Hi, we have a new job. A chain of family restaurants wants a robot waitress: a full-size figure with a head, arms and a long skirt, carrying two trays of food from the kitchen to the tables. It follows magnetic tape on the floor, 30 mm wide and 1 mm thick, and reads 125 kHz cards laid at the tables. It announces the dish, the guests help themselves and then tell it to move on. The chain owns the robots and pays for every repair, so its caretakers must be able to change a worn tyre or a tired battery on site with ordinary hand tools. The trays have to come off without tools for washing.

The numbers: 10 kg of food, 5 kg on each tray, with both trays between 0.7 and 1.15 m above the floor so that seated guests can reach them. At least 0.5 m/s. An 8 hour shift on one charge at 24 V; reckon with 55 W on average. At most 600 mm wide, 800 mm long and 1.8 m tall, and it has to turn round inside a 1.1 m circle. No more than 55 kg, since two people lift it into the van. The floors are level tile or wood, often wet, with joints and mat edges up to 3 mm. It must stop for a person in its way, have a stop button, stay put while it's plugged in, and not fall over when someone bumps it with 50 N at shoulder height.

We'd build about 300 a year, as a mid-priced product. Remember what we are: a sheet-metal and plastics shop. Nobody here lays up laminate, and there's no money for large moulds.

---

## What 10 kg held out in front does

The trays sit 281 and 315 mm ahead of the robot's axis, and the shoulders 26 mm behind it. The food puts 98 N × 0.324 m = 32 N m on the shoulders. The tray unit, about 3 kg, makes it roughly 40 N m, or 20 N m an arm, for the whole shift. The other hard case is the bump: 50 N at 1,244 mm is 62 N m at the floor.

I aim at 40 kg. The parts add up to about 49 kg, and a bump asks for 5 kg of ballast besides, so I work with 54 kg empty and 64 kg loaded.

## Choices that shape the robot

| Question | Taken | Alternative | Why it loses |
|---|---|---|---|
| Turning | Two driven wheels on the middle axle | Steered front wheel, fixed axle 160 mm behind the middle | Tray corners sweep 640 mm about that axle: a 1.28 m circle |
| Floor contact | Sprung drive wheels, six castors | All wheels rigid | A 3 mm hollow lifts a driven wheel clear |
| Springing | Straight vertical slide | Swing arm, pivot 64 mm ahead at axle height | 58 N of thrust shifts the wheel load by 58 × 63.5 / 64 = 58 N, out of 130 N |
| Arms | Fixed | Powered shoulders | Each would hold 20 N m all day, and guests take the food themselves |
| Figure | Formed ABS shells on a steel frame | Injection-moulded skirt | The front half is over 1 m tall: a large mould |
| Base access | Skirt's rear half comes off | Low battery door | It would leave the drive units' plugs and upper screws out of reach |

## Steel carries the trays, shells only dress it

Four 20 × 20 × 1.5 tubes lean in from the upper deck to the waist. A 30 × 30 × 2 spine plugs into a 40 mm socket there, held by three M6 screws. Its bending stress is 40 N m / 1,790 mm³ = 22 MPa at the weakest section, through a 3 mm screw hole.

The arm tubes are also 20 × 20 × 1.5: 20 N m / 607 mm³ = 33 MPa. Each ends in a 14 mm square peg inside the shoulder bar, drawn down by two M6 screws. The peg pries on the bar's floor, so that wall is 2.5 mm; its bending stress is 36 % of what a 1.5 mm wall would see.

## Two wheels that always grip

Each drive unit slides 8 mm up and down on a size 15 ball guide. The spring gives 5.37 N/mm × 19 mm = 102 N, and the unit's weight brings the wheel load to about 130 N. That load acts 92 mm from the guide: 12 N m against a rating of 100 N m.

- **Need:** 13 N of rolling drag (2 % of 628 N) and 32 N to accelerate 64 kg at 0.5 m/s² make 45 N, or 1.4 N m a wheel.
- **Motor and gearhead:** 25 W through 30:1 gives 1.74 N m rated and 3.7 N m peak. At 100 rpm the 127 mm wheel runs at 0.66 m/s.
- **Tyres:** 0.6 × 130 N = 78 N each when dry, and half that when wet if they were smooth. Three grooves round the tread are there to raise the wet grip to 0.4, or 52 N.
- **Bearings:** two 6201 in a turned housing carry the wheel, so the gearhead's shaft only turns it.

## Staying up when bumped

I estimate that the first castors lift from about 25 N on, depending on direction and load. Nine skids therefore hang 6 mm above the floor, just inside the hem. The nearest line between two of them lies 263 × cos 25° = 238 mm out. The robot leans about 0.1 rad before they land, which moves its centre of gravity some 40 mm. I allow another 15 mm for an empty robot whose centre starts toward this line, which lies behind to one side. That leaves 54 × 9.81 × 0.183 / 1.244 = 78 N; I estimate 74 N at the worst. A 520 mm hem without the ballast would make it 47 kg and leave 47 × 9.81 × 0.161 / 1.244 = 60 N, too little over the 50 N. The battery sits low behind the axle, over a 40 mm thick steel counterweight, to balance the food. The ballast is a 25 mm steel plate on the chassis, ahead of the drive, so that the empty robot doesn't hang back.

## Seeing, stopping and charging

Two infrared sensors watch the floor ahead, and two ultrasonic ones look ahead and down from under the upper tray. The stop button opens the motor relay's coil circuit, and the released relay shorts both motors as a brake. The charger's plug bridges a pilot contact that holds the same relay off. A touch pad on each tray strut sends the waiting robot on, and halts it when it is moving.

## Pieces for 300 a year

| Pieces | Material | Process | What it asks of the shape |
|---|---|---|---|
| Skirt, torso, head, arms | ABS, 3.9 to 2.4 mm | Vacuum forming, routing | Halves that lift off the mould |
| Trays | ABS, 2.6 mm | Vacuum forming | Sloping sides, round corners |
| Ribs, battens | ABS sheet | Routing | Flat |
| Skirt stay, speaker seat, sonar bezel | PA12 | Powder printing | Free curves, no tool |
| Tablet housing | ABS | Injection moulding | 2° draft on the case, less on its legs; a small mould |
| Chassis plate, tray carriers | Aluminium 5052, 8 and 4 mm | Laser, drilling | Flat, but for two sensor tabs |
| Struts, middle deck | Steel DC01, 2 mm | Laser and bend | Plain flanges |
| Mast, spine, shoulder bar | Steel S235 | Sawing, welding | Stock square tube |
| Hubs, bearing housings | Aluminium 6061 | Turning | Round |
| Axles | Steel C45 | Turning, broaching | A window where the broach runs out |
| Posts, guide rods | Steel 11SMnPb30 | Turning | Bar sizes |

Gearmotors, guides, castors, battery, touch panel, sensors and switches are bought.

## Leads that let it come apart

One loom climbs the mast to a 14-way plug at the waist, so the torso lifts off. Motor and encoder leads unplug at each drive unit and have slack for its travel. No lead goes to the skirt's rear half.

## Built so that what wears goes in last

Chassis, decks and mast come first, then the skirt's front, torso, head, tablet and trays. Drive units, battery and the skirt's rear half follow.

For service, two hatch screws, two behind the hatch and four at the hem free the rear half. The battery then slides out backward once its strap and charge bracket are off and its two leads unplugged. A drive unit drops out of the raised or laid-down robot after two plugs, one rod screw and four support screws, and its wheel is changed on the bench. A tray lifts at the front and draws forward off two hooks.

## Check against the brief

- **10 kg of food:** to be tested. The tubes carry it at the stresses above, as S235 yields at 235 MPa; I estimate 110 MPa in the shoulder bar's floor, and the trays need a load test too.
- **Tray height:** met; lower floor at 798 mm, upper rim at 1,019 mm.
- **0.5 m/s:** met, 0.66 m/s at rated speed.
- **8 hours at 24 V and 55 W:** met. The 25 Ah pack gives 600 Wh / 55 W = 10.9 h when new and, with a fifth lost, 600 × 0.8 / 55 = 8.7 h. One of 20 Ah would give 8.7 h when new, and miss the shift once it had lost a tenth.
- **Size:** met; 570 wide, 743 long, about 1,600 mm tall. The switching strip asked for below may be 10 mm thick at most, which makes 590 wide.
- **1.1 m circle:** met, 975 mm.
- **55 kg:** not shown yet. The sum is about 54 kg, well over my own aim. That leaves 1 kg for the switching strip and the two sensors asked for below. Their weight has to be added and the whole robot weighed; anything over must come off the frame or the shells, since the bump needs the ballast.
- **Tape and cards:** the bought sensors suit both; reading height to be tested.
- **Announcing the dish:** a 2 W speaker sits behind the belly; whether it is heard in a full dining room is to be tested.
- **3 mm joints:** missed from a standstill, otherwise to be tested. The front castors need about 80 N from a standstill. On a dry floor the motors' peak gives 2 × 3.7 / 0.0635 = 117 N. On a wet one, smooth tyres would give 2 × 0.3 × 130 = 78 N, and only 55 N with 92 N on each wheel, so the grooved tyres must grip wet tile at 0.4: 2 × 0.4 × 130 = 104 N. At 0.3 a drive wheel stopped at the edge would slip whatever its load, as it needs √(63.5² − 60.5²) / 60.5 = 0.32. Even a dry start fails, because the drive takes 10 N a tyre beyond the run's need for a person and cuts out; at starts, the hem strip asked for below must replace that limit.
- **50 N bump:** to be tested; the sum above gives 78 N. A guest who leans on the shoulder harder than that can topple it, so it is to be tested against a leaning guest too. How hard a lean it must stand is a question for the chain, still open; more than the 74 N estimated above would take a wider hem or more ballast, and width and weight are both near their limits.
- **Stopping for people:** missed close in front and beside the trays, otherwise to be tested. A wet stop from full speed takes at least 0.15 m, and the infrared sensors see up to 1 m ahead. But a shoe nearer than 0.2 m lies under their view, and they cover the skirt's whole width only from 0.5 m. Nothing looks behind, or beside the trays as they swing. A switching strip round the front half of the hem, and a sensor on each side that watches the trays' swing, must halt the robot (it never backs up, and its round hem turns on the spot); how slowly it has to start and turn for that is still to be worked out. The strip and these two sensors are not in the model below, and they hold up its release.
- **Stop button, charging lock:** provided, to be tested. There is no friction brake, so it would creep on a ramp.
- **Site repairs, tool-free trays:** met by the layout; repair times to be tested.
- **Mid-range price:** not costed.

design.py (build123d, millimetres) builds the pieces and their assembly, and ends with product, the parts list, where each made piece names the folder of its shop programs. Its other words: bodies: what moves as one, the first standing still; joins: how the copies of a body hold; joints: a tree, each at 0 in the pose drawn; stops: copies that meet at the end of a range; couples: gears, screws, belts and cables; rolls: how it runs on the floor; springs: their two ends; cables: drawn only; order: each copy with the way it comes from, and how far; show: about six seconds of the product at work; along: threaded on before the wire is fixed; carries: the load of its use; yearly: how many are made in a year; spec: the ratings, loads, sizes and flows of such a product; drives: what moves each axis; tools: tool points with their payload. Part 1 of 4:

FILE: design.py
"""Waiter robot that follows a floor tape: formed shells on a steel mast, two trays, a sprung two-wheel drive. It faces -y; its left is +x."""

import math
from functools import cache

from build123d import *


LEFT, RIGHT, FRONT, REAR = 1, -1, -1, 1
SIDES = (LEFT, RIGHT)
CORNERS = ((1, -1), (-1, -1), (1, 1), (-1, 1))
PITCH = {3: 0.5, 4: 0.7, 5: 0.8, 6: 1}
CLEAR = {3: 3.4, 4: 4.5, 5: 5.5, 6: 6.6}
SUNK_M4 = 9.2  # countersink for ISO 10642 M4
CLINCH_HOLE, STANDOFF_HOLE, RIVET_NUT_HOLE, INSERT_HOLE = 5.4, 4.2, 6, 4  # for self-clinching M4 nuts, M3 standoffs, M4 rivet nuts and M3 heat-set inserts
PILOT = 2.3  # for a 2.9 tapping screw

SEAM, BOND = 0.18, 0.15  # cement between two halves, and between a shell and what it holds
SKIRT_WALL, TORSO_WALL, HEAD_WALL, ARM_WALL, VISOR_WALL, FRAME_WALL = 3.9, 2.8, 2.8, 2.4, 2.2, 2.9
# Rows: height, half width, depth to the front, depth to the rear, fullness in front and behind (2 is an ellipse)
SKIRT = [(-15, 278, 278, 278, 2, 2), (60, 285, 285, 285, 2, 2), (160, 285, 285, 285, 2, 2), (300, 271, 274, 270, 2, 2), (500, 231, 237, 229, 2, 2),
         (700, 184, 191, 179, 2, 2), (840, 139, 141, 127, 2, 2), (920, 111, 109, 91, 2, 2), (980, 96, 91, 68, 2, 2), (1030, 93, 81, 64, 2, 2), (1120, 91, 70, 62, 2, 2)]
HEM_Z, SKIRT_TOP = 25, 1070
SKIRT_SCOOP = [(0, 932), (30, 938), (58, 958), (75, 986), (81, 1025), (82, 1085)]  # under the belly
HATCH = [(0, 968), (36, 964), (67, 949), (87, 924), (97, 894), (98, 865), (90, 838), (70, 819), (38, 811), (0, 809)]
HATCH_GAP, HATCH_END = 0.8, 53  # all round; its inner edge is flat at both ends, to stand on the router's board
HATCH_SCREW = (86, 878)
FRAME_BOX, FRAME_WINDOW = (36, 795, 982), (68, 64, 888)  # ledge behind the hatch: from y, from z, to z; half width, half height, z
# The skirt's rear half is screwed on, and comes off backward for battery, boards and plugs. The belt above it is cemented to the front half
BELT_EDGE, BELT_GAP = [(0, 978), (40, 974), (72, 960), (92, 942), (101, 924), (112, 912), (130, 909)], 0.6
SKIRT_SCREW_ANGLES, SKIRT_STAY_Z, SKIRT_STAY, STAY_SCREWS = (10, 60, 120, 170), 944, (10, 12.5, 34), 16  # the stay: high, thick at its screws, recess
BATTEN_W, BATTEN_T, BATTEN_TOP = 12, 10, 985  # backs the skirt's seams, and stands on its ring
SEAM_W, SEAM_T = 5, 8  # battens behind the seams of torso, head and arms
WAIST_RIB_Z, WAIST_RIB_FRONT, WAIST_RIB_NOTCH, WAIST_RIB_PLAY = 992, 24, 60, 0.6
# Panel fittings: height on the centre line, barrel, flange, flange height, length behind the flange
BUTTON, SONAR, STOP_BUTTON, CHARGE_SOCKET = (890, 19, 22, 2, 32), (853, 16, 18, 2, 26), (1261, 22, 26, 3, 36), (112, 12, 15, 2, 20)
INFRARED = [(162, 10, 12, 1, 24), (140, 10, 12, 1, 24)]
PANEL_PLAY, PANEL_NUT_T = 0.5, 3
MUSHROOM = (30, 8, 15)  # the stop button's head: across, from, to
CHARGE_HOLE, CHARGE_SHROUD = 18, (13, 9)  # the socket stands on the chassis and looks through the skirt; its shroud: bore, length
SONAR_BEZEL, SONAR_HOLE, SONAR_SLEEVE, SONAR_BACK = (30, 2), 25, (21.5, 14), 2  # the bezel holds it level in the sloping skirt

# Torso and head lean back about the waist; their heights run along that axis
WAIST_Z, LEAN = 1000, 6
BUST = [(880, 126, 116, 122, 2, 2), (920, 116, 104, 101, 2, 2), (960, 106, 96, 83, 2, 2), (1000, 100, 93, 71, 2, 2), (1035, 100, 91, 66, 2.05, 2.05), (1062, 106, 93, 66, 2.2, 2.1),
        (1105, 122, 101, 81, 2.4, 2.2), (1185, 138, 113, 101, 2.6, 2.3), (1240, 143, 101, 101, 2.5, 2.3), (1278, 140, 80, 92, 2.3, 2.2), (1300, 116, 66, 83, 2.1, 2.1),
        (1322, 74, 51, 70, 2, 2), (1345, 46, 39, 55, 2, 2), (1370, 39, 35, 47, 2, 2), (1386, 43, 50, 50, 2, 2), (1400, 52, 72, 57, 2, 2), (1425, 67, 84, 70, 2, 2),
        (1470, 85, 91, 87, 2.1, 2), (1515, 91, 95, 93, 2.1, 2)]
CROWN, NECK_Z, NECK_GAP = 85, 1370, 1
# Relief on each side of the torso, from (degrees round from the front, height) to the same, half width, height: rib scoop, chest ridge
RELIEF = [((48, 1056), (66, 1060), 23, -3.5), ((66, 1060), (80, 1071), 23, -3.5), ((27, 1105), (42, 1215), 26, 3.5)]
# The torso's lower edge runs level for a little way at each side, where the router stands parallel to the wall
BELLY_EDGE = [(0, 911), (34, 918), (66, 939), (84, 964), (90, 990), (96, 1003), (108, 1005)]
BACK_EDGE = [(0, 1063), (44, 1061), (74, 1049), (87, 1028), (91, 1010), (92, 995)]
BOSS_D, BOSS_X = 57, 151  # collar inside each shoulder
VISOR = [(0, 1511), (28, 1513), (53, 1518), (70, 1517), (79, 1504), (77, 1482), (67, 1456), (50, 1433), (27, 1416), (0, 1410)]
VISOR_BOX, VISOR_LEDGE, VISOR_GAP = (-28, 1402, 1530), 6, 0.5  # the frame behind the window: to y, from z, to z
VISOR_END = -47  # the visor's two ends are flat, to stand on the router's board
GRILLE_Z, GRILLE_PITCH, GRILLE_HOLE, GRILLE_R = 950, 6.5, 3, 18
SPEAKER_D, SEAT_D, SEAT_DEPTH = 44, 49, 9
RIB_T, CHEST_RIB_Z = 5, 1185
STOP_PIN_D, RIB_PIN_L, PEG_PIN_L = 4, 50, 24  # spring pins that the chest rib and the arms stop against
# The reach of the battens: heights on the flank; for shoulder and head a centre's height, and degrees above the level
FLANK_SEAM, SHOULDER_SEAM, HEAD_SEAM = (1077, 1181), (1250, 14, 72), (1480, -68, 248)
POST_D, POST_WALL, POST_TOP, POST_LEAD_D, NECK_SCREW_Z = 25, 4, 1420, 12, 1358
BARB, BARB_L, NECK_BUSH_BORE, NECK_BUSH_GRIP = 0.6, 1.5, 8, 7.2  # of the rubber bush in the neck post
HEAD_TUBE, HEAD_TUBE_Z, NECK_RIB_Z, HEAD_RIB_Z = (32, 3.3), (1348, 1545), 1374, 1538
EYE_Z, EYE_SCREWS, EYE_LEAD, EYE_FRONT, EYE_BRACKET, EYE_PILOT_L = 1476, 30, (1440, 10), 36, (24, 23, 10), 10
SCREEN_W, SCREEN_H, SCREEN_T, SCREEN_R, SCREEN_TILT, SCREEN_AT = 192, 110, 12, 7, 13, (0, -99, 1234)
SCREEN_WALL, SCREEN_LIP, SCREEN_DRAFT, SCREEN_FILLET = 2.4, 1.6, 2, 0.8
PANEL_W, PANEL_H, PANEL_T, GLASS_T, PICTURE = 168, 96, 6, 2, (154, 86)  # 7 inch panel
SCREEN_BOSS_X, SCREEN_BOSS_D, SCREEN_REACH, SCREEN_LEAD = 30, 12, 44, (0, -14)

# Arms. Rows, from the shoulder's centre: y and z of the front edge, y and z of the back edge, half width, fullness
SHOULDER, TOE = (188, 26, 1244), 5
ARM = [(-40, 10, 40, -10, 39, 2), (-58, -54, 20, -74, 36, 2), (-73, -121, -5, -140, 32, 2), (-90, -199, -31, -217, 29, 2), (-99, -227, -46, -264, 28, 2),
       (-112, -240, -63, -293, 28, 2), (-130, -245, -102, -301, 28, 2), (-160, -248, -155, -299, 27, 2.1), (-216, -251, -216, -293, 27, 2.4),
       (-276, -253, -276, -290, 31, 2.7), (-332, -254, -332, -289, 33, 2.8)]
SHOULDER_DOME, HAND_DOME = 41, 28
STUB_R, STUB_L, STUB_DRAFT = 39, 43, 3
TUBE, TUBE_WALL, TUBE_R = 20, 1.5, 2  # square tube of mast and arms
BAR_WALL, BAR_R = 2.5, 3  # the shoulder bar has the same outside; its floor takes the trays' moment from the arm screws
ARM_X, ARM_SLOPE, ARM_TOP, ARM_DROP, ARM_END, ELBOW_R = -8, 16, 14, 272, -334, 60
HAND_HOLES, SPACER_D, WRIST_HOLE = (-236, -320), 8, (-262, -274, 11)
UPPER_RIB, FORE_RIB = 110, -195
PEG, PEG_R, PEG_TIP, PEG_FROM, PEG_SCREWS = 14, 1, 10, 38, (50, 75)  # square peg that plugs an arm into the shoulder bar
BAR_HALF, SPINE_CAP, BRACKET_T, BRACKET_Z = 148, (60, 38, 4), 2, 1250

# Trays: width, depth, y of the middle, z of the underside
UPPER_TRAY, LOWER_TRAY = (424, 340, -281, 1002), (388, 286, -315, 795)
TRAY_H, TRAY_WALL, TRAY_R, TRAY_LIP, TRAY_SLOPE = 17, 2.6, 34, 7, 38
CARRIER_T, CARRIER_HALF, CARRIER_Y, CARRIER_RAIL = 4, 191, [(-402, -146), (-412, -186)], 30  # upper and lower
# A tray hooks under its carrier's rear rail, and two pegs drop into the front rail. For washing, its front is lifted and it is drawn forward
TRAY_PEG, TRAY_PEG_X, TRAY_PEG_HOLE = (12, 4, 1), 76, 13  # across, long, lead-in
TRAY_HOOK, HOOK_PLAY, HOOK_REACH, TRAY_LIFT = (20, 3), 1, 8, 1.2  # head: across, thick; under the rail; into the rail; degrees that free the pegs
STRUT_X, STRUT_T, STRUT_Y, STRUT_FLANGE, STRUT_CORNER = 199, 2, (-399, -186), (24, 38), 5
STRUT_HEAD, STRUT_FOOT, STRUT_W, STRUT_SLANT, STRUT_MID = 12, 23, 72, 19, (-282, 900)
STRUT_SCREWS = [(182, (-385, -270, -200)), (170, (-385, -200))]  # upper and lower: x, and each y
PAD_W, PAD_H, PAD_T, PAD_AT, PAD_SCREWS, PAD_LEAD, PAD_LEAD_HOLE = 50, 80, 25, (-265, 948), (-28, -2), -15, 8
EYE_BOX, EYE_BOX_X, EYE_BOX_SCREWS = (40, 18, 12), 140, [(10, 0), (-10, 0)]
SENSOR_DIP, SENSOR_TAB = 30, (4, 24)  # the tray sensors look down by this, from tabs: level length, bent length
LEAD_PLUG, LEAD_NOSE = (7, 10), (5, 4)  # across, long: it passes the wrist hole beside another lead

# Chassis, decks and mast
CASTER_H, CASTER_D, CASTER_W, CASTER_TRAIL, CASTER_PLATE, CASTER_HOLES = 68, 50, 20, 18, (50, 2.5), 38
CASTER_AT = {"front": (63, -222), "side": (191, -130), "rear": (143, 181)}  # as far out as the skirt lets them swivel; the front pair stands under the trays' load
CASTER_ROOM = 50  # kept free round each swivel, which sweeps 44
CHASSIS_D, CHASSIS_T = 546, 8
CHASSIS_TOP = CASTER_H + CHASSIS_T
CHASSIS_LEAD = (0, -107)
WEIGHT_R, WEIGHT_W, WEIGHT_T, WEIGHT_FROM, WEIGHT_SCREW, WEIGHT_TAP = 246, 184, 40, 133, (62, 207), 15
FRONT_WEIGHT, FRONT_WEIGHT_Y, FRONT_WEIGHT_SCREW = (240, 102, 25), -190, (100, -165)
SKID_D, SKID_CLEAR, SKID_CHAMFER, SKID_TAP, SKID_R, SKID_ROOM = 25, 6, 4, 24, 263, 16
SKID_ANGLES = (34, 70, 118, 168)  # round from the front on each side, and one straight ahead
POST_AF, POST_L, POST_STUD, POST_TAP, POST_AT = 13, 140, 17, 18, {FRONT: (138, 115), REAR: (160, 115)}
DECK_T, DECK_SIZE, DECK_LIP, TOP_T, TOP_SIZE, TOP_WINDOW = 2, (360, 270), 16, 4, (350, 262), (250, 170, 50)
DECK_Z = CHASSIS_TOP + POST_L
TOP_Z = DECK_Z + DECK_T + POST_L
GROMMETS, GROMMET_HOLE = [(70, 12), (-70, 12), (25, 8), (-25, 8)], 22
SKIRT_PLUG_AT, DRIVER_WAY = (-150, 50), 10  # in the upper deck: the socket for the skirt's loom, and a hole over each guide rod's screw
MAST_FOOT_R, MAST_LEAN, WAIST_PLATE_Z, WAIST_T, WAIST_SIZE, SHELF_Y = 158, 13, 856, 5, 104, 90
MAST_H = WAIST_PLATE_Z - TOP_Z - TOP_T
SPINE, SPINE_WALL, SOCKET, SOCKET_WALL, SOCKET_R, SOCKET_L, WAIST_SCREWS, NUT_BAR = 30, 2, 40, 4, 6, 90, (20, 45, 70), (20, 6, 84)
SPINE_Z, NUT_BAR_Z = WAIST_PLATE_Z + WAIST_T, 3
SPINE_L = SHOULDER[2] - TUBE / 2 - SPINE_CAP[2] - SPINE_Z
SOCKET_Y = SHOULDER[1] - (SOCKET - 2 * SOCKET_WALL - SPINE) / 2  # the screws draw the spine against the socket's rear wall
WAIST_PLUG, WAIST_PLUG_Y, WAIST_PLUG_SCREWS = (34, 14), -8, 48
BREAKER, BREAKER_BUSH, BREAKER_LEVER, BREAKER_AT = (32, 36, 45), (12, 11), 16, (-28, 76)  # on the waist plate's shelf, just behind the hatch
FUSE, FUSE_AT = (SPINE_Z, 12, 15, 8, 30), {"drive": (16, 77), "charge": (37, 72)}
RING_H, RING_T, LUG_W, LUG_T, LUG_FROM, LUG_SCREW_R, LUG_ANGLES = 20, 3, 30, 5, 247, 256, (45, 135, 225, 315)
RING_Z = CHASSIS_TOP - RING_H
RING_R = SKIRT[1][1] - SKIRT_WALL - BOND
BATTERY, BATTERY_Y, BATTERY_PLAY, MAT_T = (240, 133, 128), 134, 0.5, 2
FOAM, FOAM_X, FOAM_SQUEEZE = (45, 40, 6), 92, 1.8  # two pads, stuck on the battery under its strap, press it on its mat with over twice its weight
STRAP_W, STRAP_T, STRAP_FOOT, STRAP_Y, STOP_L, STOP_H = 44, 2.5, 23, 160, 110, 28  # the strap lies behind the decks, and lifts straight off
STOP_SCREWS, CHARGE_BRACKET, CHARGE_Y = {FRONT: 80, REAR: 26}, (44, 48), 275  # the charge socket's bracket is the battery's rear stop: wide, high
HANGER_W, HANGER_H, HANGER_T, HANGER_FOOT, HANGER_Y, HANGER_SCREWS = 62, 23, 2, 19, (-128, -56), (-102, -66)
GUIDE, GUIDE_Y, READER, READER_Y, SENSOR_SCREWS = (120, 18, 25), -118, (80, 60, 20), -75, 30

# Drive unit, for the left side
WHEEL_D, WHEEL_W, WHEEL_X, TREAD = 127, 32, 196, 8
GROOVE_W, GROOVE_DEPTH, GROOVES = 3, 3, (-6, 0, 6)  # round the tyre, for wet floors
AXLE_Z = WHEEL_D / 2
GEAR_X, GEAR_SQUARE, GEAR_L, GEAR_OFFSET, GEAR_PCD, GEAR_PILOT, GEAR_SHAFT, GEAR_RATIO = 136, 80, 42.5, 15, 94, (34, 6), (10, 32), 30  # 80 mm GN gearhead
MOTOR_D, MOTOR_L, MOTOR_FLANGE, ENCODER = 60, 68, 8, (44, 12)
MOUNT_T, MOUNT_R, MOUNT_HALF, MOUNT_Z, MOUNT_FLANGE = 4, 5, 42, (30, 122), (92, 46)  # the flange for the rail: to x, from z
TRAVEL = 8  # straight up and down, so that driving and braking leave the wheel's load as it is
# Profile rail guide of size 15 to ISO 12090-1, high carriage
SLIDE_X, SLIDE_Y, SLIDE_H, SLIDE_PLAY = 104, -54, 28, 0.05
SLIDE_RAIL, SLIDE_RAIL_Z, SLIDE_RAIL_SCREWS, SLIDE_BORE, SLIDE_RACE = (15, 15, 90), 86, 60, (7.5, 5.3), (10, 2)  # the races: height, radius
CARRIAGE, CARRIAGE_Z, CARRIAGE_SCREWS, CARRIAGE_TAP = (34, 23.7, 61.4), 89, 26, 5
SUPPORT, SUPPORT_T, SUPPORT_L, SUPPORT_SCREWS = 50, 8, 52, (16, (23, 41))  # angle: leg, wall, length; its screws: x, and each y
SUPPORT_Y, SUPPORT_Z = SLIDE_Y - SLIDE_H, CASTER_H - SUPPORT_T
DRIVE_WINDOW = [(9, 90, -37, 37), (70, 186, -54, 54), (70, 144, SUPPORT_Y - SUPPORT_T, 0), (174, 216, -70, 70), (206, 228, -18, 18)]  # in the chassis: from x, to x, from y, to y
ROD_END, ROD_TAP, AXLE_TAP, SEAT_PRESS, HUB_PLAY, SPACER_PLAY = 4, 12, 12, 0.01, 0.02, 0.1
TAB_Z, TAB_W, TAB_END, ROD_X, ROD_D, ROD_TIP, ROD_HOLE, BUFFER, BUFFER_GRIP = 134, 40, 178, 162, 14, 8, 11, (16, 3), 0.3
ROD_SHOULDER, BUFFER_Z = TAB_Z + TRAVEL + BUFFER[1], TAB_Z - MOUNT_T - TRAVEL - BUFFER[1]
SPRING_D, SPRING_WIRE, SPRING_COILS, SPRING_FREE = 22, 2.5, 10, 101  # 5.4 N/mm, 102 N fitted; with the unit's weight, 130 N on the wheel
MOTOR_LEAD, ENCODER_LEAD = 50, 5.5  # their sockets, from each case's front face
BEARING = (12, 32, 10)  # 6201-2RS
HOUSING_X, BEARING_X = GEAR_X + MOUNT_T, GEAR_X + 40
HOUSING_D, HOUSING_BORE, HOUSING_L, FLANGE_D, FLANGE_T, FLANGE_PCD, CIRCLIP_GROOVE = 42, 26, 60, 64, 6.5, 53, (33.7, 1.3)  # groove to DIN 472
AXLE_X, SLEEVE_D, SLEEVE_DEPTH, SPACER_L, HUB_L, HUB_BOSS, HUB_RECESS = GEAR_X + 8, 18, 25, 6, 16, 30, 97
HUB_X = BEARING_X + 2 * BEARING[2] + SPACER_L
AXLE_L = HUB_X + HUB_L - 0.5 - AXLE_X
KEY, KEY_L, KEY_SEAT, KEY_X = 4, (25, 12), 2.5, (GEAR_X + 19, HUB_X + 7.5)  # in the gearhead's shaft and in the hub: DIN 6885 A 4 x 4, the size that the gearhead comes with
KEY_TIGHT = 0.02  # P9 seat in the gearhead's shaft
KEYWAY_DEPTH, SLEEVE_ROOF, RUN_OUT_W = 1.8, 12, 5  # in hub and sleeve; the sleeve's keyway is closed for this length, and runs out into a window of this width

# Boards and rail: length, width
BOARD_T, BOARD_INSET, STANDOFF_L = 1.6, 4.5, 10
MAIN_BOARD, MAIN_AT, DRIVER_BOARD, DRIVER_AT, EYE_BOARD = (130, 90), (0, -68), (60, 48), (118, -52), (112, 44)
BOARD_Z = DECK_Z + STANDOFF_L
# Keyed plugs, from each board's middle
MAIN_PLUGS = {"waist": (-30, 37), "relay": (15.5, 37), "supply": (30, 37), "left encoder": (54, 20), "right encoder": (-54, 20), "left driver": (55, -20), "right driver": (-55, -20),
              "skirt": (-30, -38), "guide": (14, -38), "reader": (30, -38)}
DRIVER_PLUGS, EYE_PLUG, PLUG_H = {"supply": (10, 15), "motor": (-10, 15), "signal": (0, -18)}, (-30, -14), 7
TORSO_BOARD, TORSO_BOARD_Z, TORSO_HOLES, TORSO_SPACER = (56, 70), 1050, [(0, 15), (0, -15)], (6, 3.2, 5)
TORSO_PLUGS = {"waist": (0, -28), "speaker": (-20, -15), "left pad": (20, 0), "right pad": (-20, 0), "left sensor": (20, 13), "right sensor": (-20, 13),
               "panel": (15, 28), "eyes": (-4, 28), "stop": (-19, 28)}
RAIL_L, RAIL_Y, RAIL_SCREWS, RAIL_H = 140, 80, 120, 7.5  # EN 60715 top hat, 35 x 7.5
TERMINALS, RELAY, CHARGE_RELAY, DIODE = (-26.5, 12, 52), (-7, 27, 72), (14.5, 16, 66), (27.5, 10, 52)  # x, width, height
RAIL_STOP, RAIL_STOP_X = (9, 50), (-37, 37)
TERMINAL_Y, TERMINAL_H = 31, 42

UPPER = Pos(Z=WAIST_Z) * Rot(X=-LEAN) * Pos(Z=-WAIST_Z)
SCREEN = Pos(SCREEN_AT) * Rot(X=90 - SCREEN_TILT)
UP = (Align.CENTER, Align.CENTER, Align.MIN)
DOWN = (Align.CENTER, Align.CENTER, Align.MAX)
CUT = Mode.SUBTRACT


def sin(degrees):
    return math.sin(math.radians(degrees))


def cos(degrees):
    return math.cos(math.radians(degrees))


def tan(degrees):
    return math.tan(math.radians(degrees))


# ---- Sculpted bodies

DOME = [(math.sqrt(1 - f * f), f) for f in (0.97, 0.9, 0.8, 0.65, 0.5, 0.35, 0.2, 0.1)]
ARM_DOME = [(sin(angle), cos(angle)) for angle in range(14, 90, 14)]


def ease(t):
    t = min(max(t, 0), 1)
    return t * t * (3 - 2 * t)


def faired(rows, step):
    """Rows at even steps, on curves that pass through the given ones and never overshoot them."""
    spans = [math.hypot(b[0] - a[0], max(abs(v - u) for u, v in zip(a[1:5], b[1:5]))) for a, b in zip(rows, rows[1:])]
    rates = [[(v - u) / h for u, v in zip(a, b)] for a, b, h in zip(rows, rows[1:], spans)]
    slopes = [rates[0], *([2 * p * q / (p + q) if p * q > 0 else 0 for p, q in zip(a, b)] for a, b in zip(rates, rates[1:])), rates[-1]]
    count, out = round(sum(spans) / step), []
    for i in range(count + 1):
        s, k = i * sum(spans) / count, 0
        while k < len(spans) - 1 and s > spans[k]:
            s, k = s - spans[k], k + 1
        t, h = s / spans[k], spans[k]
        out.append([a + (b - a) * ease(t) + h * t * (1 - t) * (p * (1 - t) - q * t) for a, b, p, q in zip(rows[k], rows[k + 1], slopes[k], slopes[k + 1])])
    return out


def oval(angle, fullness):
    size = (abs(cos(angle)) ** fullness + abs(sin(angle)) ** fullness) ** (-1 / fullness)
    return cos(angle) * size, sin(angle) * size


def relief(angle, height):
    """How far the torso's scoops and ridges move its skin, at an angle from +x."""
    here, lifts = Vector(2 * abs((angle + 270) % 360 - 180), height), [0]  # 2 mm to the degree
    for (a0, h0), (a1, h1), width, lift in RELIEF:
        start, way = Vector(2 * a0, h0), Vector(2 * (a1 - a0), h1 - h0)
        along = min(max((here - start).dot(way) / way.dot(way), 0), 1)
        lifts.append(lift * ease(1 - (here - start - way * along).length / width))
    return min(lifts) + max(lifts)


def upright_rings(rows, low, high, step, count, side, lift=lambda angle, height: 0):
    """Level sections between two heights. Each starts opposite the side that is kept."""
    rings = []
    for height, half, front, back, full_front, full_back in faired(rows, step):
        if low <= height <= high:
            rings.append([])
            for angle in (360 * k / count - 90 * side for k in range(count)):
                u, v = oval(angle, full_back if sin(angle) > 0 else full_front)
                more = lift(angle, height)
                rings[-1].append(Vector((half + more) * u, ((back if v > 0 else front) + more) * v, height))
    return rings


def hull(rings, inset):
    """A smooth solid through the rings, with its whole skin set in by inset."""
    wires, count = [], len(rings[0])
    for i, ring in enumerate(rings):
        below, above = rings[max(i - 1, 0)], rings[min(i + 1, len(rings) - 1)]
        spots = [p - (ring[(k + 1) % count] - ring[k - 1]).cross(above[k] - below[k]).normalized() * inset for k, p in enumerate(ring)]
        if i in (0, len(rings) - 1):
            middle, normal = sum(spots, Vector()) / count, (ring[count // 3] - ring[0]).cross(ring[count // 2] - ring[0]).normalized()
            spots = [p - normal * (p - middle).dot(normal) for p in spots]
        wires.append(Wire([Edge.make_spline(spots[1:], parameters=list(range(count - 1))), Edge.make_line(spots[-1], spots[1])]))
    return Solid.make_loft(wires)


@cache
def skirt_body(side, inset, low=SKIRT[0][0], high=SKIRT[-1][0]):
    return hull(upright_rings(SKIRT, low, high, 24, 24, side), inset)


@cache
def bust_rings(side):
    top = BUST[-1]
    crown = [(top[0] + CROWN * rise, *(v * f for v in top[1:4]), *top[4:]) for rise, f in DOME]
    rings = upright_rings(BUST + crown, BUST[0][0], top[0] + CROWN, 8, 48, side, relief)
    return [*rings, [Vector(p.X / 4, p.Y / 4, top[0] + CROWN) for p in rings[-1]]]


@cache
def bust_body(side, inset, low, high):
    return hull([ring for ring in bust_rings(side) if low <= ring[0].Z <= high], inset)


@cache
def torso_body(side, inset):
    with BuildPart() as body:
        add(bust_body(side, inset, BUST[0][0], NECK_Z + 20))
        with Locations((0, 0, WAIST_Z + (SHOULDER[2] - WAIST_Z) / cos(LEAN))):
            Cylinder(BOSS_D / 2 - inset, 2 * BOSS_X + 30, rotation=(0, 90, 0))
    return body.part


def head_body(side, inset):
    return bust_body(side, inset, NECK_Z - 25, BUST[-1][0] + CROWN)


@cache
def arm_body(side, inset):
    """The left arm about its shoulder; the inner side has the stub that meets the torso."""
    def dome(row, length):
        front, back = Vector(row[0], row[1]), Vector(row[2], row[3])
        middle, half = (front + back) / 2, (front - back) / 2
        ahead = Vector(-half.Y, half.X).normalized() * length
        return [(*tuple(middle + ahead * rise + half * f)[:2], *tuple(middle + ahead * rise - half * f)[:2], row[4] * f, row[5]) for rise, f in ARM_DOME]

    rings = []
    for front_y, front_z, back_y, back_z, half, fullness in dome(ARM[0], -SHOULDER_DOME)[::-1] + faired(ARM, 10) + dome(ARM[-1], HAND_DOME):
        front, back = Vector(0, front_y, front_z), Vector(0, back_y, back_z)
        spots = [oval(90 + 90 * side + 18 * k, fullness) for k in range(20)]
        rings.append([(front + back) / 2 + Vector(half * u, 0, 0) + (front - back) / 2 * v for u, v in spots])
    with BuildPart() as body:
        add(hull(rings, inset))
        if side < 0:
            length = STUB_L + 8
            Cone(STUB_R - inset, STUB_R - inset - length * tan(STUB_DRAFT), length, rotation=(0, -90, 0), align=UP)
    return body.part


def slab(side, start, low, high, half=300):
    """What lies beyond y = start on one side, between two heights."""
    return Solid.make_box(2 * half, 300, high - low, Plane((-half, side * start + min(side * 300, 0), low)))


def symmetric(half, closed=False):
    """A curve through points (x, z) and their mirror images."""
    others = [(-x, z) for x, z in reversed(half) if x]
    return Edge.make_spline(half + others, periodic=True) if closed else Edge.make_spline(others + half)


def cutout(half, to=None):
    """A face bounded by a symmetric curve: closed on itself, or run square to the height given."""
    if to is None:
        return Face(Wire([symmetric(half, closed=True)]))
    x, z = half[-1]
    return Face(Wire([symmetric(half), *Wire.make_polygon([(x, z), (x + 60, z), (x + 60, to), (-x - 60, to), (-x - 60, z), (-x, z)], close=False).edges()]))


def prism(face, side):
    """A face drawn in x and z, swept through the shell on that side."""
    return Solid.extrude(Plane.XZ.offset(side) * face, (0, side * 300, 0))


def on_skin(body, side, x, z):
    """The place on a body's skin at x and z, with its z axis pointing out."""
    point, normal = max(body.find_intersection_points(Axis((x, 0, z), (0, side, 0))), key=lambda hit: side * hit[0].Y)
    return Plane(point, x_dir=Vector(0, 0, 1).cross(normal), z_dir=normal).location


@cache
def on_skirt(side, z, x=0):
    return on_skin(skirt_body(side, 0), side, x, z)


@cache
def on_torso(side, z, x=0):
    return on_skin(bust_body(side, 0, BUST[0][0], NECK_Z + 20), side, x, z)


def rod(place, d, half=12):
    """A drill's way through a wall."""
    return Solid.make_cylinder(d / 2, 2 * half, Plane(place).offset(-half))


def rib_outline(inside, place, count=40):
    """The largest flat rib that fits a hollow, with room for the cement."""
    def reach(angle, z):
        ray = Axis(place * Pos(Z=z) * Rot(Z=angle) * Rot(Y=90))
        return min(along for point, normal in inside.find_intersection_points(ray) if (along := (point - ray.position).dot(ray.direction)) > 0)

    angles = [360 * k / count for k in range(count)]
    points = [Vector(cos(angle), sin(angle)) * (min(reach(angle, way * RIB_T / 2) for way in (1, -1)) - BOND / 2) for angle in angles]
    return Face(Wire([Edge.make_spline(points, periodic=True)]))


def seam_batten(inside, place, rays):
    """A flat strip in the plane of a seam, on which both halves are lined up and cemented. Each ray, a start and a way, finds a point of the seam."""
    def hit(start, way, z):
        ray = Axis((start.X, start.Y, z), way).located(place)
        return min(along for point, normal in inside.find_intersection_points(ray) if (along := (point - ray.position).dot(ray.direction)) > 0)

    points = [start + way.normalized() * (min(hit(start, way, z) for z in (-SEAM_T / 2, 0, SEAM_T / 2)) - BOND / 2) for start, way in rays]
    with BuildPart() as batten:
        with BuildSketch():
            with BuildLine():
                outer = Spline(*points)
                inner = Spline(*[p + Vector(0, 0, SEAM_W).cross(outer.tangent_at(p)) for p in points])
                for end in (0, 1):
                    Line(outer @ end, inner @ end)
            make_face()
        extrude(amount=SEAM_T / 2, both=True)
    return batten.part


def fan(height, first, last, count):
    return [(Vector(0, height), Vector(1, 0).rotate(Axis.Z, first + (last - first) * k / count)) for k in range(count + 1)]


def wall(outer, inner, keep):
    return (outer & keep) - inner


# ---- Skirt

def skirt_screws(radius=SKIRT[1][1]):
    return [Rot(Z=angle) * Pos(radius, 0, RING_Z + RING_H / 2) * Rot(Y=90) for angle in SKIRT_SCREW_ANGLES]


def skirt_holes(side):
    if side == REAR:
        return [(on_skirt(REAR, CHARGE_SOCKET[0]), CHARGE_HOLE), *((place, CLEAR[4]) for place in skirt_screws())]
    return [(on_skirt(FRONT, size[0]), SONAR_HOLE if size == SONAR else size[1] + PANEL_PLAY) for size in (BUTTON, SONAR, *INFRARED)]


def hatch_screws():
    return [on_skirt(REAR, HATCH_SCREW[1], side * HATCH_SCREW[0]) for side in SIDES]


def hatch_outline(gap=0):
    middle, half = (HATCH[0][1] + HATCH[-1][1]) / 2, max(x for x, z in HATCH)
    return cutout([(x * (1 - gap / half), middle + (z - middle) * (1 - gap / (HATCH[0][1] - middle))) for x, z in HATCH])


def skirt_opening(side):
    return cutout(SKIRT_SCOOP, SKIRT_TOP + 60) if side == FRONT else hatch_outline()


def over_the_belt_edge():
    return cutout(BELT_EDGE, SKIRT_TOP + 60)


def under_the_belt_edge():
    edge = symmetric(BELT_EDGE)
    return cutout([tuple(Vector(p) + Vector(0, 0, BELT_GAP).cross(edge.tangent_at(Vector(p))))[:2] if p[0] else (0, p[1] + BELT_GAP) for p in BELT_EDGE], FRAME_BOX[1] - 60)


def skirt_half(side):
    with BuildPart() as half:
        add(wall(skirt_body(side, 0), skirt_body(side, SKIRT_WALL), slab(side, SEAM / 2, HEM_Z, SKIRT_TOP)))
        add(prism(skirt_opening(side), side), mode=CUT)
        if side == REAR:
            add(prism(over_the_belt_edge(), side), mode=CUT)
        add([rod(place, d) for place, d in skirt_holes(side)], mode=CUT)
    return half.part


def make_skirt_front():
    return skirt_half(FRONT)


def make_skirt_rear():
    return skirt_half(REAR)


def make_skirt_belt():
    with BuildPart() as belt:
        add(wall(skirt_body(REAR, 0), skirt_body(REAR, SKIRT_WALL), slab(REAR, SEAM / 2, FRAME_BOX[1], SKIRT_TOP)))
        add(prism(under_the_belt_edge(), REAR), mode=CUT)
    return belt.part


def hip_body(inset):
    return skirt_body(REAR, inset, FRAME_BOX[1] - 50, FRAME_BOX[2] + 50)


def make_hatch():
    with BuildPart() as hatch:
        add(wall(hip_body(0), hip_body(SKIRT_WALL), Pos(Y=HATCH_END) * prism(hatch_outline(HATCH_GAP), REAR)))
        add([rod(place, CLEAR[3]) for place in hatch_screws()], mode=CUT)
    return hatch.part


def frame_window():
    half, high, z = FRAME_WINDOW
    return Pos(0, z) * Face(Wire.make_ellipse(half, high))


def make_hatch_frame():
    """Cemented in with the hatch screwed to it, which sets the gap round the hatch."""
    with BuildPart() as frame:
        add(wall(hip_body(SKIRT_WALL + BOND), hip_body(SKIRT_WALL + BOND + FRAME_WALL), slab(REAR, *FRAME_BOX)))
        add([prism(frame_window(), REAR), prism(over_the_belt_edge(), REAR)], mode=CUT)
        add([rod(place, INSERT_HOLE) for place in hatch_screws()], mode=CUT)
    return frame.part


def stay_screws(out=0):
    """On the rear wall of the mast's socket."""
    return [Pos(side * STAY_SCREWS / 2, SOCKET_Y + SOCKET / 2 + out, SKIRT_STAY_Z) * Rot(X=-90) for side in SIDES]


def make_skirt_stay():
    """Bonded across the top of the hatch frame; two screws behind the hatch draw it, and the rear half's top with it, against the mast."""
    high, thick, recess = SKIRT_STAY
    with BuildPart() as stay:
        add(hip_body(SKIRT_WALL + FRAME_WALL + 2 * BOND) & slab(REAR, SOCKET_Y + SOCKET / 2, SKIRT_STAY_Z - high / 2, SKIRT_STAY_Z + high / 2))
        with BuildSketch(Plane.XY.offset(SKIRT_STAY_Z)), Locations((0, SOCKET_Y + SOCKET / 2 + thick)):
            RectangleRounded(recess, recess, 3, align=(Align.CENTER, Align.MIN))
        extrude(amount=high, both=True, mode=CUT)
        add([rod(place, CLEAR[4], thick + 1) for place in stay_screws()], mode=CUT)
    return stay.part


def make_skirt_batten():
    inside = (Rot(X=-90) * skirt_body(FRONT, SKIRT_WALL + BOND) & Face.make_rect(600, 2400)).face()
    with BuildPart() as batten:
        with BuildSketch():
            add(inside)
            with Locations((0, RING_Z + RING_H)):
                Rectangle(300, BATTEN_TOP - RING_Z - RING_H, align=Align.MIN, mode=Mode.INTERSECT)
            add(Pos(-BATTEN_W, 0) * inside, mode=CUT)
        extrude(amount=BATTEN_T / 2, both=True)
    return batten.part


def make_waist_rib():
    """The spine passes through it, and so centres the skirt's top in the torso."""
    with BuildPart() as rib:
        with BuildSketch():
            add(rib_outline(skirt_body(REAR, SKIRT_WALL), Pos(Z=WAIST_RIB_Z), 48))
            with Locations((0, -WAIST_RIB_FRONT)):
                Rectangle(300, 100, align=(Align.CENTER, Align.MAX), mode=CUT)
                RectangleRounded(WAIST_RIB_NOTCH, 2 * WAIST_RIB_FRONT, 10, mode=CUT)  # for the loom
            with Locations((0, SHOULDER[1])):
                Rectangle(SPINE + WAIST_RIB_PLAY, SPINE + WAIST_RIB_PLAY, mode=CUT)
        extrude(amount=RIB_T / 2, both=True)
    return rib.part


def sonar_at():
    """In the middle of the skirt's wall, with z pointing level ahead."""
    return Pos((on_skirt(FRONT, SONAR[0]) * Pos(Z=-SKIRT_WALL / 2)).position) * Rot(X=90)


def make_sonar_bezel():
    """A flange that lies on the skirt, on a level sleeve with a seat for the sensor."""
    (z, barrel, head, *_), (flange, high) = SONAR, SONAR_BEZEL
    here = sonar_at().inverse()
    skin, skirt = here * on_skirt(FRONT, z), here * skirt_body(FRONT, -BOND, z - 80, z + 80)
    with BuildPart() as bezel:
        with Locations(skin):
            Cylinder(flange / 2, 2 * high)
        fillet(bezel.edges().sort_by(Axis.Z)[-1], high / 2)
        add(skirt, mode=CUT)
        Cylinder(SONAR_SLEEVE[0] / 2, 2 * SONAR_SLEEVE[1])
        split(bisect_by=Plane(skin).offset(high), keep=Keep.BOTTOM)
        Cylinder((barrel + PANEL_PLAY) / 2, 2 * SONAR_SLEEVE[1], mode=CUT)
        with Locations((0, 0, -SONAR_BACK)):
            Cylinder((head + PANEL_PLAY) / 2, SONAR_SLEEVE[1], align=UP, mode=CUT)
    return bezel.part


def make_skirt_ring():
    with BuildPart() as ring:
        Cylinder(RING_R, RING_H, align=UP)
        Cylinder(RING_R - RING_T, RING_H, align=UP, mode=CUT)
        add([rod(Pos(Z=-RING_Z) * place, 4) for place in skirt_screws(RING_R)], mode=CUT)
    return ring.part


def make_ring_lug():
    """Lies on the ring and on the chassis, and is screwed down from above."""
    with BuildPart() as lug:
        with BuildSketch():
            with Locations((LUG_FROM + 30, 0)):
                RectangleRounded(60, LUG_W, 5)
            Circle(RING_R - 1, mode=Mode.INTERSECT)
            with Locations((LUG_SCREW_R, 0)):
                Circle(CLEAR[5] / 2, mode=CUT)
        extrude(amount=LUG_T)
    return lug.part


# ---- Torso and head

def torso_opening(side):
    return cutout(BELLY_EDGE if side == FRONT else BACK_EDGE, BUST[0][0])


def torso_box(side):
    """From y, from z, to z, half width."""
    return SEAM / 2, BELLY_EDGE[0 if side == FRONT else -1][1], NECK_Z - SEAM, BOSS_X


def grille():
    rows = range(-4, 5)
    spots = [(GRILLE_PITCH * (i + j % 2 / 2), GRILLE_PITCH * cos(30) * j) for i in rows for j in rows]
    return [on_torso(FRONT, GRILLE_Z) * Pos(x, y) for x, y in spots if math.hypot(x, y) <= GRILLE_R]


def torso_holes(side):
    if side == REAR:
        return [(on_torso(REAR, STOP_BUTTON[0]), STOP_BUTTON[1] + PANEL_PLAY), (Pos(on_torso(REAR, NECK_SCREW_Z).position) * Rot(X=-90), 8)]
    holes = [(place, GRILLE_HOLE) for place in grille()]
    for spot, d in (((SCREEN_BOSS_X, 0), SCREEN_BOSS_D + 2), ((-SCREEN_BOSS_X, 0), SCREEN_BOSS_D + 2), (SCREEN_LEAD, 14)):
        axis = Axis(UPPER.inverse() * SCREEN * Pos(spot))
        point = min((hit[0] for hit in bust_body(FRONT, 0, BUST[0][0], NECK_Z + 20).find_intersection_points(axis)), key=lambda p: p.Y)
        holes.append((Plane(point, z_dir=axis.direction).location, d))
    return holes


def torso_half(side):
    with BuildPart() as half:
        add(wall(torso_body(side, 0), torso_body(side, TORSO_WALL), slab(side, *torso_box(side))))
        add(prism(torso_opening(side), side), mode=CUT)
        add([rod(place, d) for place, d in torso_holes(side)], mode=CUT)
    return half.part


def make_torso_front():
    return torso_half(FRONT)


def make_torso_rear():
    return torso_half(REAR)


def make_flank_batten():
    low, high = FLANK_SEAM
    return seam_batten(bust_body(FRONT, TORSO_WALL, BUST[0][0], NECK_Z + 20), Rot(X=90), [(Vector(0, z), Vector(1, 0)) for z in range(low, high + 1, 8)])


def make_shoulder_batten():
    return seam_batten(bust_body(FRONT, TORSO_WALL, BUST[0][0], NECK_Z + 20), Rot(X=90), fan(*SHOULDER_SEAM, 24))


def head_box():
    return SEAM / 2, NECK_Z + NECK_GAP, BUST[-1][0] + CROWN + 5


def head_half(side):
    with BuildPart() as half:
        add(wall(head_body(side, 0), head_body(side, HEAD_WALL), slab(side, *head_box())))
        if side == FRONT:
            add(prism(cutout(VISOR), side), mode=CUT)
    return half.part


def make_head_front():
    return head_half(FRONT)


def make_head_rear():
    return head_half(REAR)


def make_head_batten():
    return seam_batten(head_body(FRONT, HEAD_WALL), Rot(X=90), fan(*HEAD_SEAM, 90))


def face_body(inset):
    return bust_body(FRONT, inset, VISOR_BOX[1] - 20, VISOR_BOX[2] + 25)


def visor_outline(less):
    window = symmetric(VISOR, closed=True)
    return cutout([tuple(Vector(p) - Vector(0, 0, less).cross(window.tangent_at(Vector(p))))[:2] if p[0] else (0, p[1] + (less if k else -less)) for k, p in enumerate(VISOR)])


def make_visor():
    """Lies in the window, just below the head's skin, and comes off for the eye board."""
    with BuildPart() as visor:
        add(wall(face_body(HEAD_WALL - VISOR_WALL), face_body(HEAD_WALL), Pos(Y=VISOR_END) * prism(visor_outline(VISOR_GAP), FRONT)))
    return visor.part


def make_visor_frame():
    with BuildPart() as frame:
        add(wall(face_body(HEAD_WALL + BOND), face_body(HEAD_WALL + BOND + VISOR_WALL), slab(FRONT, -VISOR_BOX[0], *VISOR_BOX[1:])))
        add(prism(visor_outline(VISOR_LEDGE), FRONT), mode=CUT)
    return frame.part


def make_chest_rib():
    """Bonded on the spine, where it sits on a pin; the flank battens end under it."""
    spine_y = (SHOULDER[1] - (CHEST_RIB_Z - WAIST_Z) * sin(LEAN)) / cos(LEAN)
    with BuildPart() as rib:
        with BuildSketch():
            add(rib_outline(bust_body(FRONT, TORSO_WALL, BUST[0][0], NECK_Z + 20), Pos(Z=CHEST_RIB_Z), 72))
            with Locations((0, spine_y)):
                Rectangle(SPINE + 0.2, SPINE + 1, mode=CUT)
            with Locations(*[(side * 72, 0) for side in SIDES]):
                RectangleRounded(80, 116, 30, mode=CUT)  # for the cables and the driver of the arm screws
        extrude(amount=RIB_T / 2, both=True)
    return rib.part


def make_speaker_seat():
    inside = on_torso(FRONT, GRILLE_Z).inverse() * bust_body(FRONT, TORSO_WALL + BOND, BUST[0][0], GRILLE_Z + 70)
    with BuildPart() as seat:
        with Locations((0, 0, -SEAT_DEPTH - 3)):
            Cylinder(SEAT_D / 2, SEAT_DEPTH + 8, align=UP)
            Cylinder(SPEAKER_D / 2 + 0.2, 3, align=UP, mode=CUT)
            Cylinder(SPEAKER_D / 2 - 2, SEAT_DEPTH + 8, align=UP, mode=CUT)
        add(inside, mode=Mode.INTERSECT)
    return seat.part


def head_tube_holes():
    """Height, diameter and side of the holes for the neck screw and the eye board's lead."""
    return [(NECK_SCREW_Z, CLEAR[4], REAR), (*EYE_LEAD, FRONT)]


def make_head_tube():
    """Slides over the neck post, and carries the head's ribs and the eye board."""
    (outside, thickness), (low, high) = HEAD_TUBE, HEAD_TUBE_Z
    with BuildPart() as tube:
        with BuildSketch(Plane.XY.offset(low)):
            Circle(outside / 2)
            Circle(outside / 2 - thickness, mode=CUT)
        extrude(amount=high - low)
        for z, d, side in head_tube_holes():
            with Locations(Pos(Z=z) * Rot(X=-90 * side)):
                Cylinder(d / 2, outside, align=UP, mode=CUT)
    return tube.part


def make_eye_bracket():
    """A saddle on the head tube, with a pilot hole in its front edge."""
    width, length, thickness = EYE_BRACKET
    with BuildPart() as bracket:
        with BuildSketch():
            with Locations((0, length / 2 - EYE_FRONT)):
                Rectangle(width, length)
            Circle(HEAD_TUBE[0] / 2 + BOND, mode=CUT)
        extrude(amount=thickness / 2, both=True)
        add(rod(Pos(Y=-EYE_FRONT) * Rot(X=90), PILOT, EYE_PILOT_L), mode=CUT)
    return bracket.part


def head_rib(z, trimmed=0):
    outline = rib_outline(head_body(FRONT, HEAD_WALL), Pos(Z=z), 48)
    with BuildPart() as rib:
        with BuildSketch():
            add(outline)
            if trimmed:
                Rectangle(outline.bounding_box().size.X - 2 * trimmed, 300, mode=Mode.INTERSECT)
            Circle(HEAD_TUBE[0] / 2 + BOND, mode=CUT)
        extrude(amount=RIB_T / 2, both=True)
    return rib.part


def make_neck_rib():
    return head_rib(NECK_RIB_Z)


def make_head_rib():
    """Its flats let the batten pass."""
    return head_rib(HEAD_RIB_Z, SEAM_W + 1)


def screen_slab(inset, top, bottom):
    """The housing's drafted outline, set in by inset, between two depths."""
    with BuildPart() as part:
        for z in (top, bottom):
            less = inset - z * tan(SCREEN_DRAFT)
            with BuildSketch(Plane.XY.offset(z)):
                RectangleRounded(SCREEN_W - 2 * less, SCREEN_H - 2 * less, SCREEN_R - less)
        loft()
    return part.part


def screen_body():
    """The outside of the housing: its face lies at z = 0, and two legs reach through the chest to the frame."""
    with BuildPart() as body:
        add(screen_slab(0, 0, -SCREEN_T))
        fillet(body.edges().group_by(Axis.Z)[0], 3)
        with Locations(*[(side * SCREEN_BOSS_X, 0, -SCREEN_T) for side in SIDES]):
            Cone(SCREEN_BOSS_D / 2 - 0.5, SCREEN_BOSS_D / 2, SCREEN_REACH - SCREEN_T, align=DOWN)
        back = body.faces().filter_by(Plane.XY).sort_by(Axis.Z)[-2]
        fillet([wire.edge() for wire in back.inner_wires()], SCREEN_FILLET)
    return body.part


def make_screen_housing():
    with BuildPart() as housing:
        add(screen_body())
        add([screen_slab(SCREEN_LIP, 0, -GLASS_T), screen_slab(SCREEN_WALL + 0.8, 0, SCREEN_WALL - SCREEN_T)], mode=CUT)
        fillet(housing.edges().filter_by_position(Axis.Z, SCREEN_WALL - SCREEN_T - 0.01, SCREEN_WALL - SCREEN_T + 0.01), SCREEN_FILLET)
        with Locations(*[(side * SCREEN_BOSS_X, 0, SCREEN_WALL - SCREEN_T) for side in SIDES]):
            Cone(3.7, 4.2, SCREEN_REACH - SCREEN_T + SCREEN_WALL - 4, align=DOWN, mode=CUT)
            Cylinder(CLEAR[4] / 2, SCREEN_REACH, align=DOWN, mode=CUT)
        with Locations(SCREEN_LEAD):
            Cylinder(7, SCREEN_T, align=DOWN, mode=CUT)
    return housing.part


# ---- Arms

ELBOW_Y = -ARM_DROP * tan(ARM_SLOPE)
UPPER_RIB_AT = Rot(X=-ARM_SLOPE) * Pos(Z=-UPPER_RIB)
FORE_RIB_AT = Pos(0, FORE_RIB, -ARM_DROP) * Rot(X=-90)

def arm_holes(side=LEFT):
    """In an arm's inner half: for the tray spacers, and for the leads at the wrist."""
    def hit(start, way):
        point = min((p for p, n in arm_body(1, 0).find_intersection_points(Axis(start, way)) if (p - Vector(start)).dot(Vector(way)) > 0), key=lambda p: (p - Vector(start)).length)
        return Plane((side * point.X, point.Y, point.Z), z_dir=(side * way[0], *way[1:])).location

    y, z, d = WRIST_HOLE
    return [*((hit((ARM_X, y, -ARM_DROP), (0, 0, 1)), SPACER_D + 1) for y in HAND_HOLES), (hit((0, y, z), (-1, 0, 0)), d)]


def arm_box(side):
    reach = STUB_L if side < 0 else 60
    return Solid.make_box(reach - SEAM / 2, 500, 400, Plane((SEAM / 2 if side > 0 else -reach, -420, -330)))


@cache
def arm_half(side):
    with BuildPart() as half:
        add(wall(arm_body(side, 0), arm_body(side, ARM_WALL), arm_box(side)))
        if side < 0:
            add([rod(place, d, 8) for place, d in arm_holes()], mode=CUT)
    return half.part


def make_left_arm_outer():
    return arm_half(1)


def make_left_arm_inner():
    return arm_half(-1)


def make_right_arm_outer():
    return mirror(arm_half(1), Plane.YZ)


def make_right_arm_inner():
    return mirror(arm_half(-1), Plane.YZ)


def make_arm_batten():
    """Runs from the forearm rib up the back of the arm, over the shoulder and down its front."""
    rows = [(Vector(row[0], row[1]), Vector(row[2], row[3])) for row in faired(ARM, 12) if row[0] > FORE_RIB + RIB_T]
    back, front = ([((a + b) / 2, (b - a) * way) for a, b in rows[1:]] for way in (1, -1))
    tilt = math.degrees(math.atan2(ARM[0][3], ARM[0][2]))
    return seam_batten(arm_body(1, ARM_WALL), Plane.YZ.location, back[::-1] + fan(0, tilt, tilt + 180, 26) + front)


def arm_rib(place, trimmed=0):
    """Glued to the tube and to both halves; the leads pass through the mouth of its slot."""
    outline = rib_outline(arm_body(1, ARM_WALL), place)
    with BuildPart() as rib:
        with BuildSketch():
            add(outline)
            if trimmed:
                with Locations(outline.bounding_box().center()):
                    Rectangle(100, outline.bounding_box().size.Y - 2 * trimmed, mode=Mode.INTERSECT)
            with Locations((ARM_X + TUBE / 2 + 0.1, 0)):
                Rectangle(60, TUBE + 0.2, align=(Align.MAX, Align.CENTER), mode=CUT)
        extrude(amount=RIB_T / 2, both=True)
    return rib.part


def make_upper_arm_rib():
    """Its flats let the batten pass."""
    return arm_rib(UPPER_RIB_AT, SEAM_W + 1)


def make_forearm_rib():
    return arm_rib(FORE_RIB_AT)


def box_section(size, thickness, radius=TUBE_R):
    with BuildSketch() as section:
        RectangleRounded(size, size, radius)
        if thickness < radius:
            RectangleRounded(size - 2 * thickness, size - 2 * thickness, radius - thickness, mode=CUT)
        else:
            Rectangle(size - 2 * thickness, size - 2 * thickness, mode=CUT)
    return section.sketch


def make_arm_tube():
    top = (0, ARM_TOP * sin(ARM_SLOPE), ARM_TOP * cos(ARM_SLOPE))
    section = Pos(top) * Rot(X=-ARM_SLOPE) * box_section(TUBE, TUBE_WALL)
    with BuildPart() as tube:
        with BuildLine() as path:
            FilletPolyline(top, (0, ELBOW_Y, -ARM_DROP), (0, ARM_END, -ARM_DROP), radius=ELBOW_R)
        sweep(section, path.line)
        with Locations(*[(0, y, -ARM_DROP) for y in HAND_HOLES]):
            Cylinder(RIVET_NUT_HOLE / 2, TUBE, align=UP, mode=CUT)
    return tube.part


PEG_END, PEG_PIN_X = SHOULDER[0] + (ARM_X - TUBE / 2) / cos(TOE), BAR_HALF + STOP_PIN_D / 2


def make_shoulder_peg():
    """Its pin stops on the shoulder bar's end, which lines up the screw holes."""
    with BuildPart() as peg:
        with BuildSketch(Plane.YZ.offset(PEG_FROM)):
            RectangleRounded(PEG, PEG, PEG_R)
        extrude(amount=PEG_END - PEG_FROM + 5)
        split(bisect_by=Plane((PEG_END, 0, 0), z_dir=(cos(TOE), -sin(TOE), 0)), keep=Keep.BOTTOM)
        with Locations(*[(x, 0, 0) for x in PEG_SCREWS]):
            Cylinder(6 / 2, PEG, mode=CUT)
        add(rod(Pos(X=PEG_PIN_X) * Rot(X=90), STOP_PIN_D), mode=CUT)
        add(Pos(X=PEG_FROM) * Rot(Y=90) * turned([(PEG_TIP / 2, 0), (PEG, 0), (PEG, PEG - PEG_TIP / 2)]), mode=CUT)  # lead-in
    return peg.part


SPACER_Z = SHOULDER[2] - ARM_DROP + TUBE / 2 + 1
HAND_SPACER_L = UPPER_TRAY[3] - CARRIER_T - SPACER_Z


def sleeve(outside, bore, length, edge=0.3):
    with BuildPart() as part:
        Cylinder(outside / 2, length, align=UP)
        chamfer(part.edges().filter_by(GeomType.CIRCLE), edge)
        Cylinder(bore / 2, length, align=UP, mode=CUT)
    return part.part


def make_hand_spacer():
    return sleeve(SPACER_D, CLEAR[4], HAND_SPACER_L)


def arm_at(side):
    return Pos(side * SHOULDER[0], *SHOULDER[1:]) * Rot(Z=-side * TOE)


def hand_spots():
    return [tuple((arm_at(side) * Pos(side * ARM_X, y)).position)[:2] for side in SIDES for y in HAND_HOLES]


# ---- Trays

def pan(width, depth, rim=0):
    """A tray standing on z = 0; rim widens its lip."""
    flare = (TRAY_H - TRAY_WALL) * tan(TRAY_SLOPE) + TRAY_LIP
    inside = flare + TRAY_WALL * tan(45 - TRAY_SLOPE / 2)
    with BuildPart() as tray:
        with BuildSketch():
            RectangleRounded(width - 2 * flare, depth - 2 * flare, TRAY_R - flare)
        extrude(amount=TRAY_H - TRAY_WALL, taper=-TRAY_SLOPE)
        with BuildSketch(Plane.XY.offset(TRAY_H)):
            RectangleRounded(width + 2 * rim, depth + 2 * rim, TRAY_R + rim)
        extrude(amount=-TRAY_WALL)
        with BuildSketch(Plane.XY.offset(TRAY_WALL)):
            RectangleRounded(width - 2 * inside, depth - 2 * inside, TRAY_R - inside)
        extrude(amount=TRAY_H - TRAY_WALL, taper=-TRAY_SLOPE, mode=CUT)
        for z, radius in ((0, 6 + TRAY_WALL), (TRAY_WALL, 6), (TRAY_H - TRAY_WALL, 2), (TRAY_H, 2 + TRAY_WALL)):
            level = tray.faces().filter_by(Plane.XY).filter_by_position(Axis.Z, z - 0.01, z + 0.01)[0]
            fillet((level.inner_wires() or [level.outer_wire()])[0].edges(), radius)
    return tray.part


def make_upper_tray():
    return pan(*UPPER_TRAY[:2])


def make_lower_tray():
    return pan(*LOWER_TRAY[:2])


def strut_spots(level):
    x, places = STRUT_SCREWS[level]
    return [(side * x, y) for side in SIDES for y in places]


def tray_peg_spots(level):
    return [(side * TRAY_PEG_X, CARRIER_Y[level][0] + CARRIER_RAIL / 2) for side in SIDES]


def tray_hook_spots(level):
    return [(side * TRAY_PEG_X, CARRIER_Y[level][1] - CARRIER_RAIL + HOOK_REACH) for side in SIDES]


HOOK_NECK = CARRIER_T + HOOK_PLAY


def make_tray_hook():
    """Its head lies under the carrier, and holds the tray down against a hand on its rim."""
    with BuildPart() as hook:
        with Locations((0, 0, -HOOK_NECK)):
            Cylinder(TRAY_HOOK[0] / 2, TRAY_HOOK[1], align=DOWN)
        chamfer(hook.edges().sort_by(Axis.Z)[-1], TRAY_PEG[2])
        Cylinder(TRAY_PEG[0] / 2, HOOK_NECK, align=DOWN)
    return hook.part


def make_tray_peg():
    d, length, lead = TRAY_PEG
    with BuildPart() as peg:
        Cylinder(d / 2, length, align=DOWN)
        chamfer(peg.edges().sort_by(Axis.Z)[0], lead)
    return peg.part


TAB_BEND = Pos(0, CARRIER_Y[0][0] - SENSOR_TAB[0], -CARRIER_T / 2) * Rot(X=SENSOR_DIP)


def under_tab(side):
    """Where a tray sensor lies, in the upper carrier's coordinates."""
    return TAB_BEND * Pos(side * EYE_BOX_X, EYE_BOX[1] / 2 - SENSOR_TAB[1], -CARRIER_T / 2)


def tab_screws():
    return [under_tab(side) * Pos(x, y, CARRIER_T) for side in SIDES for x, y in EYE_BOX_SCREWS]


def carrier_spots(level):
    return strut_spots(level) + (hand_spots() if level == 0 else [])


def carrier(level):
    """The frame that a tray stands on; its top is z = 0."""
    front, back = CARRIER_Y[level]
    with BuildPart() as frame:
        with BuildSketch():
            with Locations((0, (front + back) / 2)):
                RectangleRounded(2 * CARRIER_HALF, back - front, 10)
                with GridLocations(CARRIER_HALF - 39, 0, 2, 1):
                    RectangleRounded(CARRIER_HALF - 39 - CARRIER_RAIL, back - front - 2 * CARRIER_RAIL, 15, mode=CUT)
            with Locations(*tray_peg_spots(level)):
                Circle(TRAY_PEG_HOLE / 2, mode=CUT)
            with Locations(*[(x, y - HOOK_REACH) for x, y in tray_hook_spots(level)]):
                SlotCenterToCenter(2 * HOOK_REACH, TRAY_PEG_HOLE, rotation=90, mode=CUT)
        extrude(amount=-CARRIER_T)
        with Locations(*carrier_spots(level)):
            CounterSinkHole(CLEAR[4] / 2, SUNK_M4 / 2, counter_sink_angle=90)
    return frame.part


def make_upper_carrier():
    corners = [(TAB_BEND * Pos(Y=-along)).position for along in (0, SENSOR_TAB[1])]
    plate, tab = carrier(0), bent([(CARRIER_Y[0][0], -CARRIER_T / 2), *[(p.Y, p.Z) for p in corners]], CARRIER_T, CARRIER_T)
    with BuildPart() as frame:
        add(plate)
        for side in SIDES:
            extrude(Plane.YZ.offset(side * EYE_BOX_X) * tab, EYE_BOX[0] / 2, both=True)
        add([rod(place, CLEAR[4], CARRIER_T + 1) for place in tab_screws()], mode=CUT)
    return frame.part


def make_lower_carrier():
    return carrier(1)


def bent(points, thickness, radius):
    """The section of a sheet bent along its middle line, with that inside radius."""
    with BuildSketch() as section:
        with BuildLine():
            FilletPolyline(*points, radius=radius + thickness / 2)
        trace(line_width=thickness)
    return section.sketch


STRUT_TOP, STRUT_BOTTOM = UPPER_TRAY[3] - CARRIER_T, LOWER_TRAY[3] - CARRIER_T - STRUT_T


def pad_at(side):
    return Plane((side * STRUT_X, *PAD_AT), x_dir=(0, side * cos(STRUT_SLANT), -side * sin(STRUT_SLANT)), z_dir=(side, 0, 0)).location
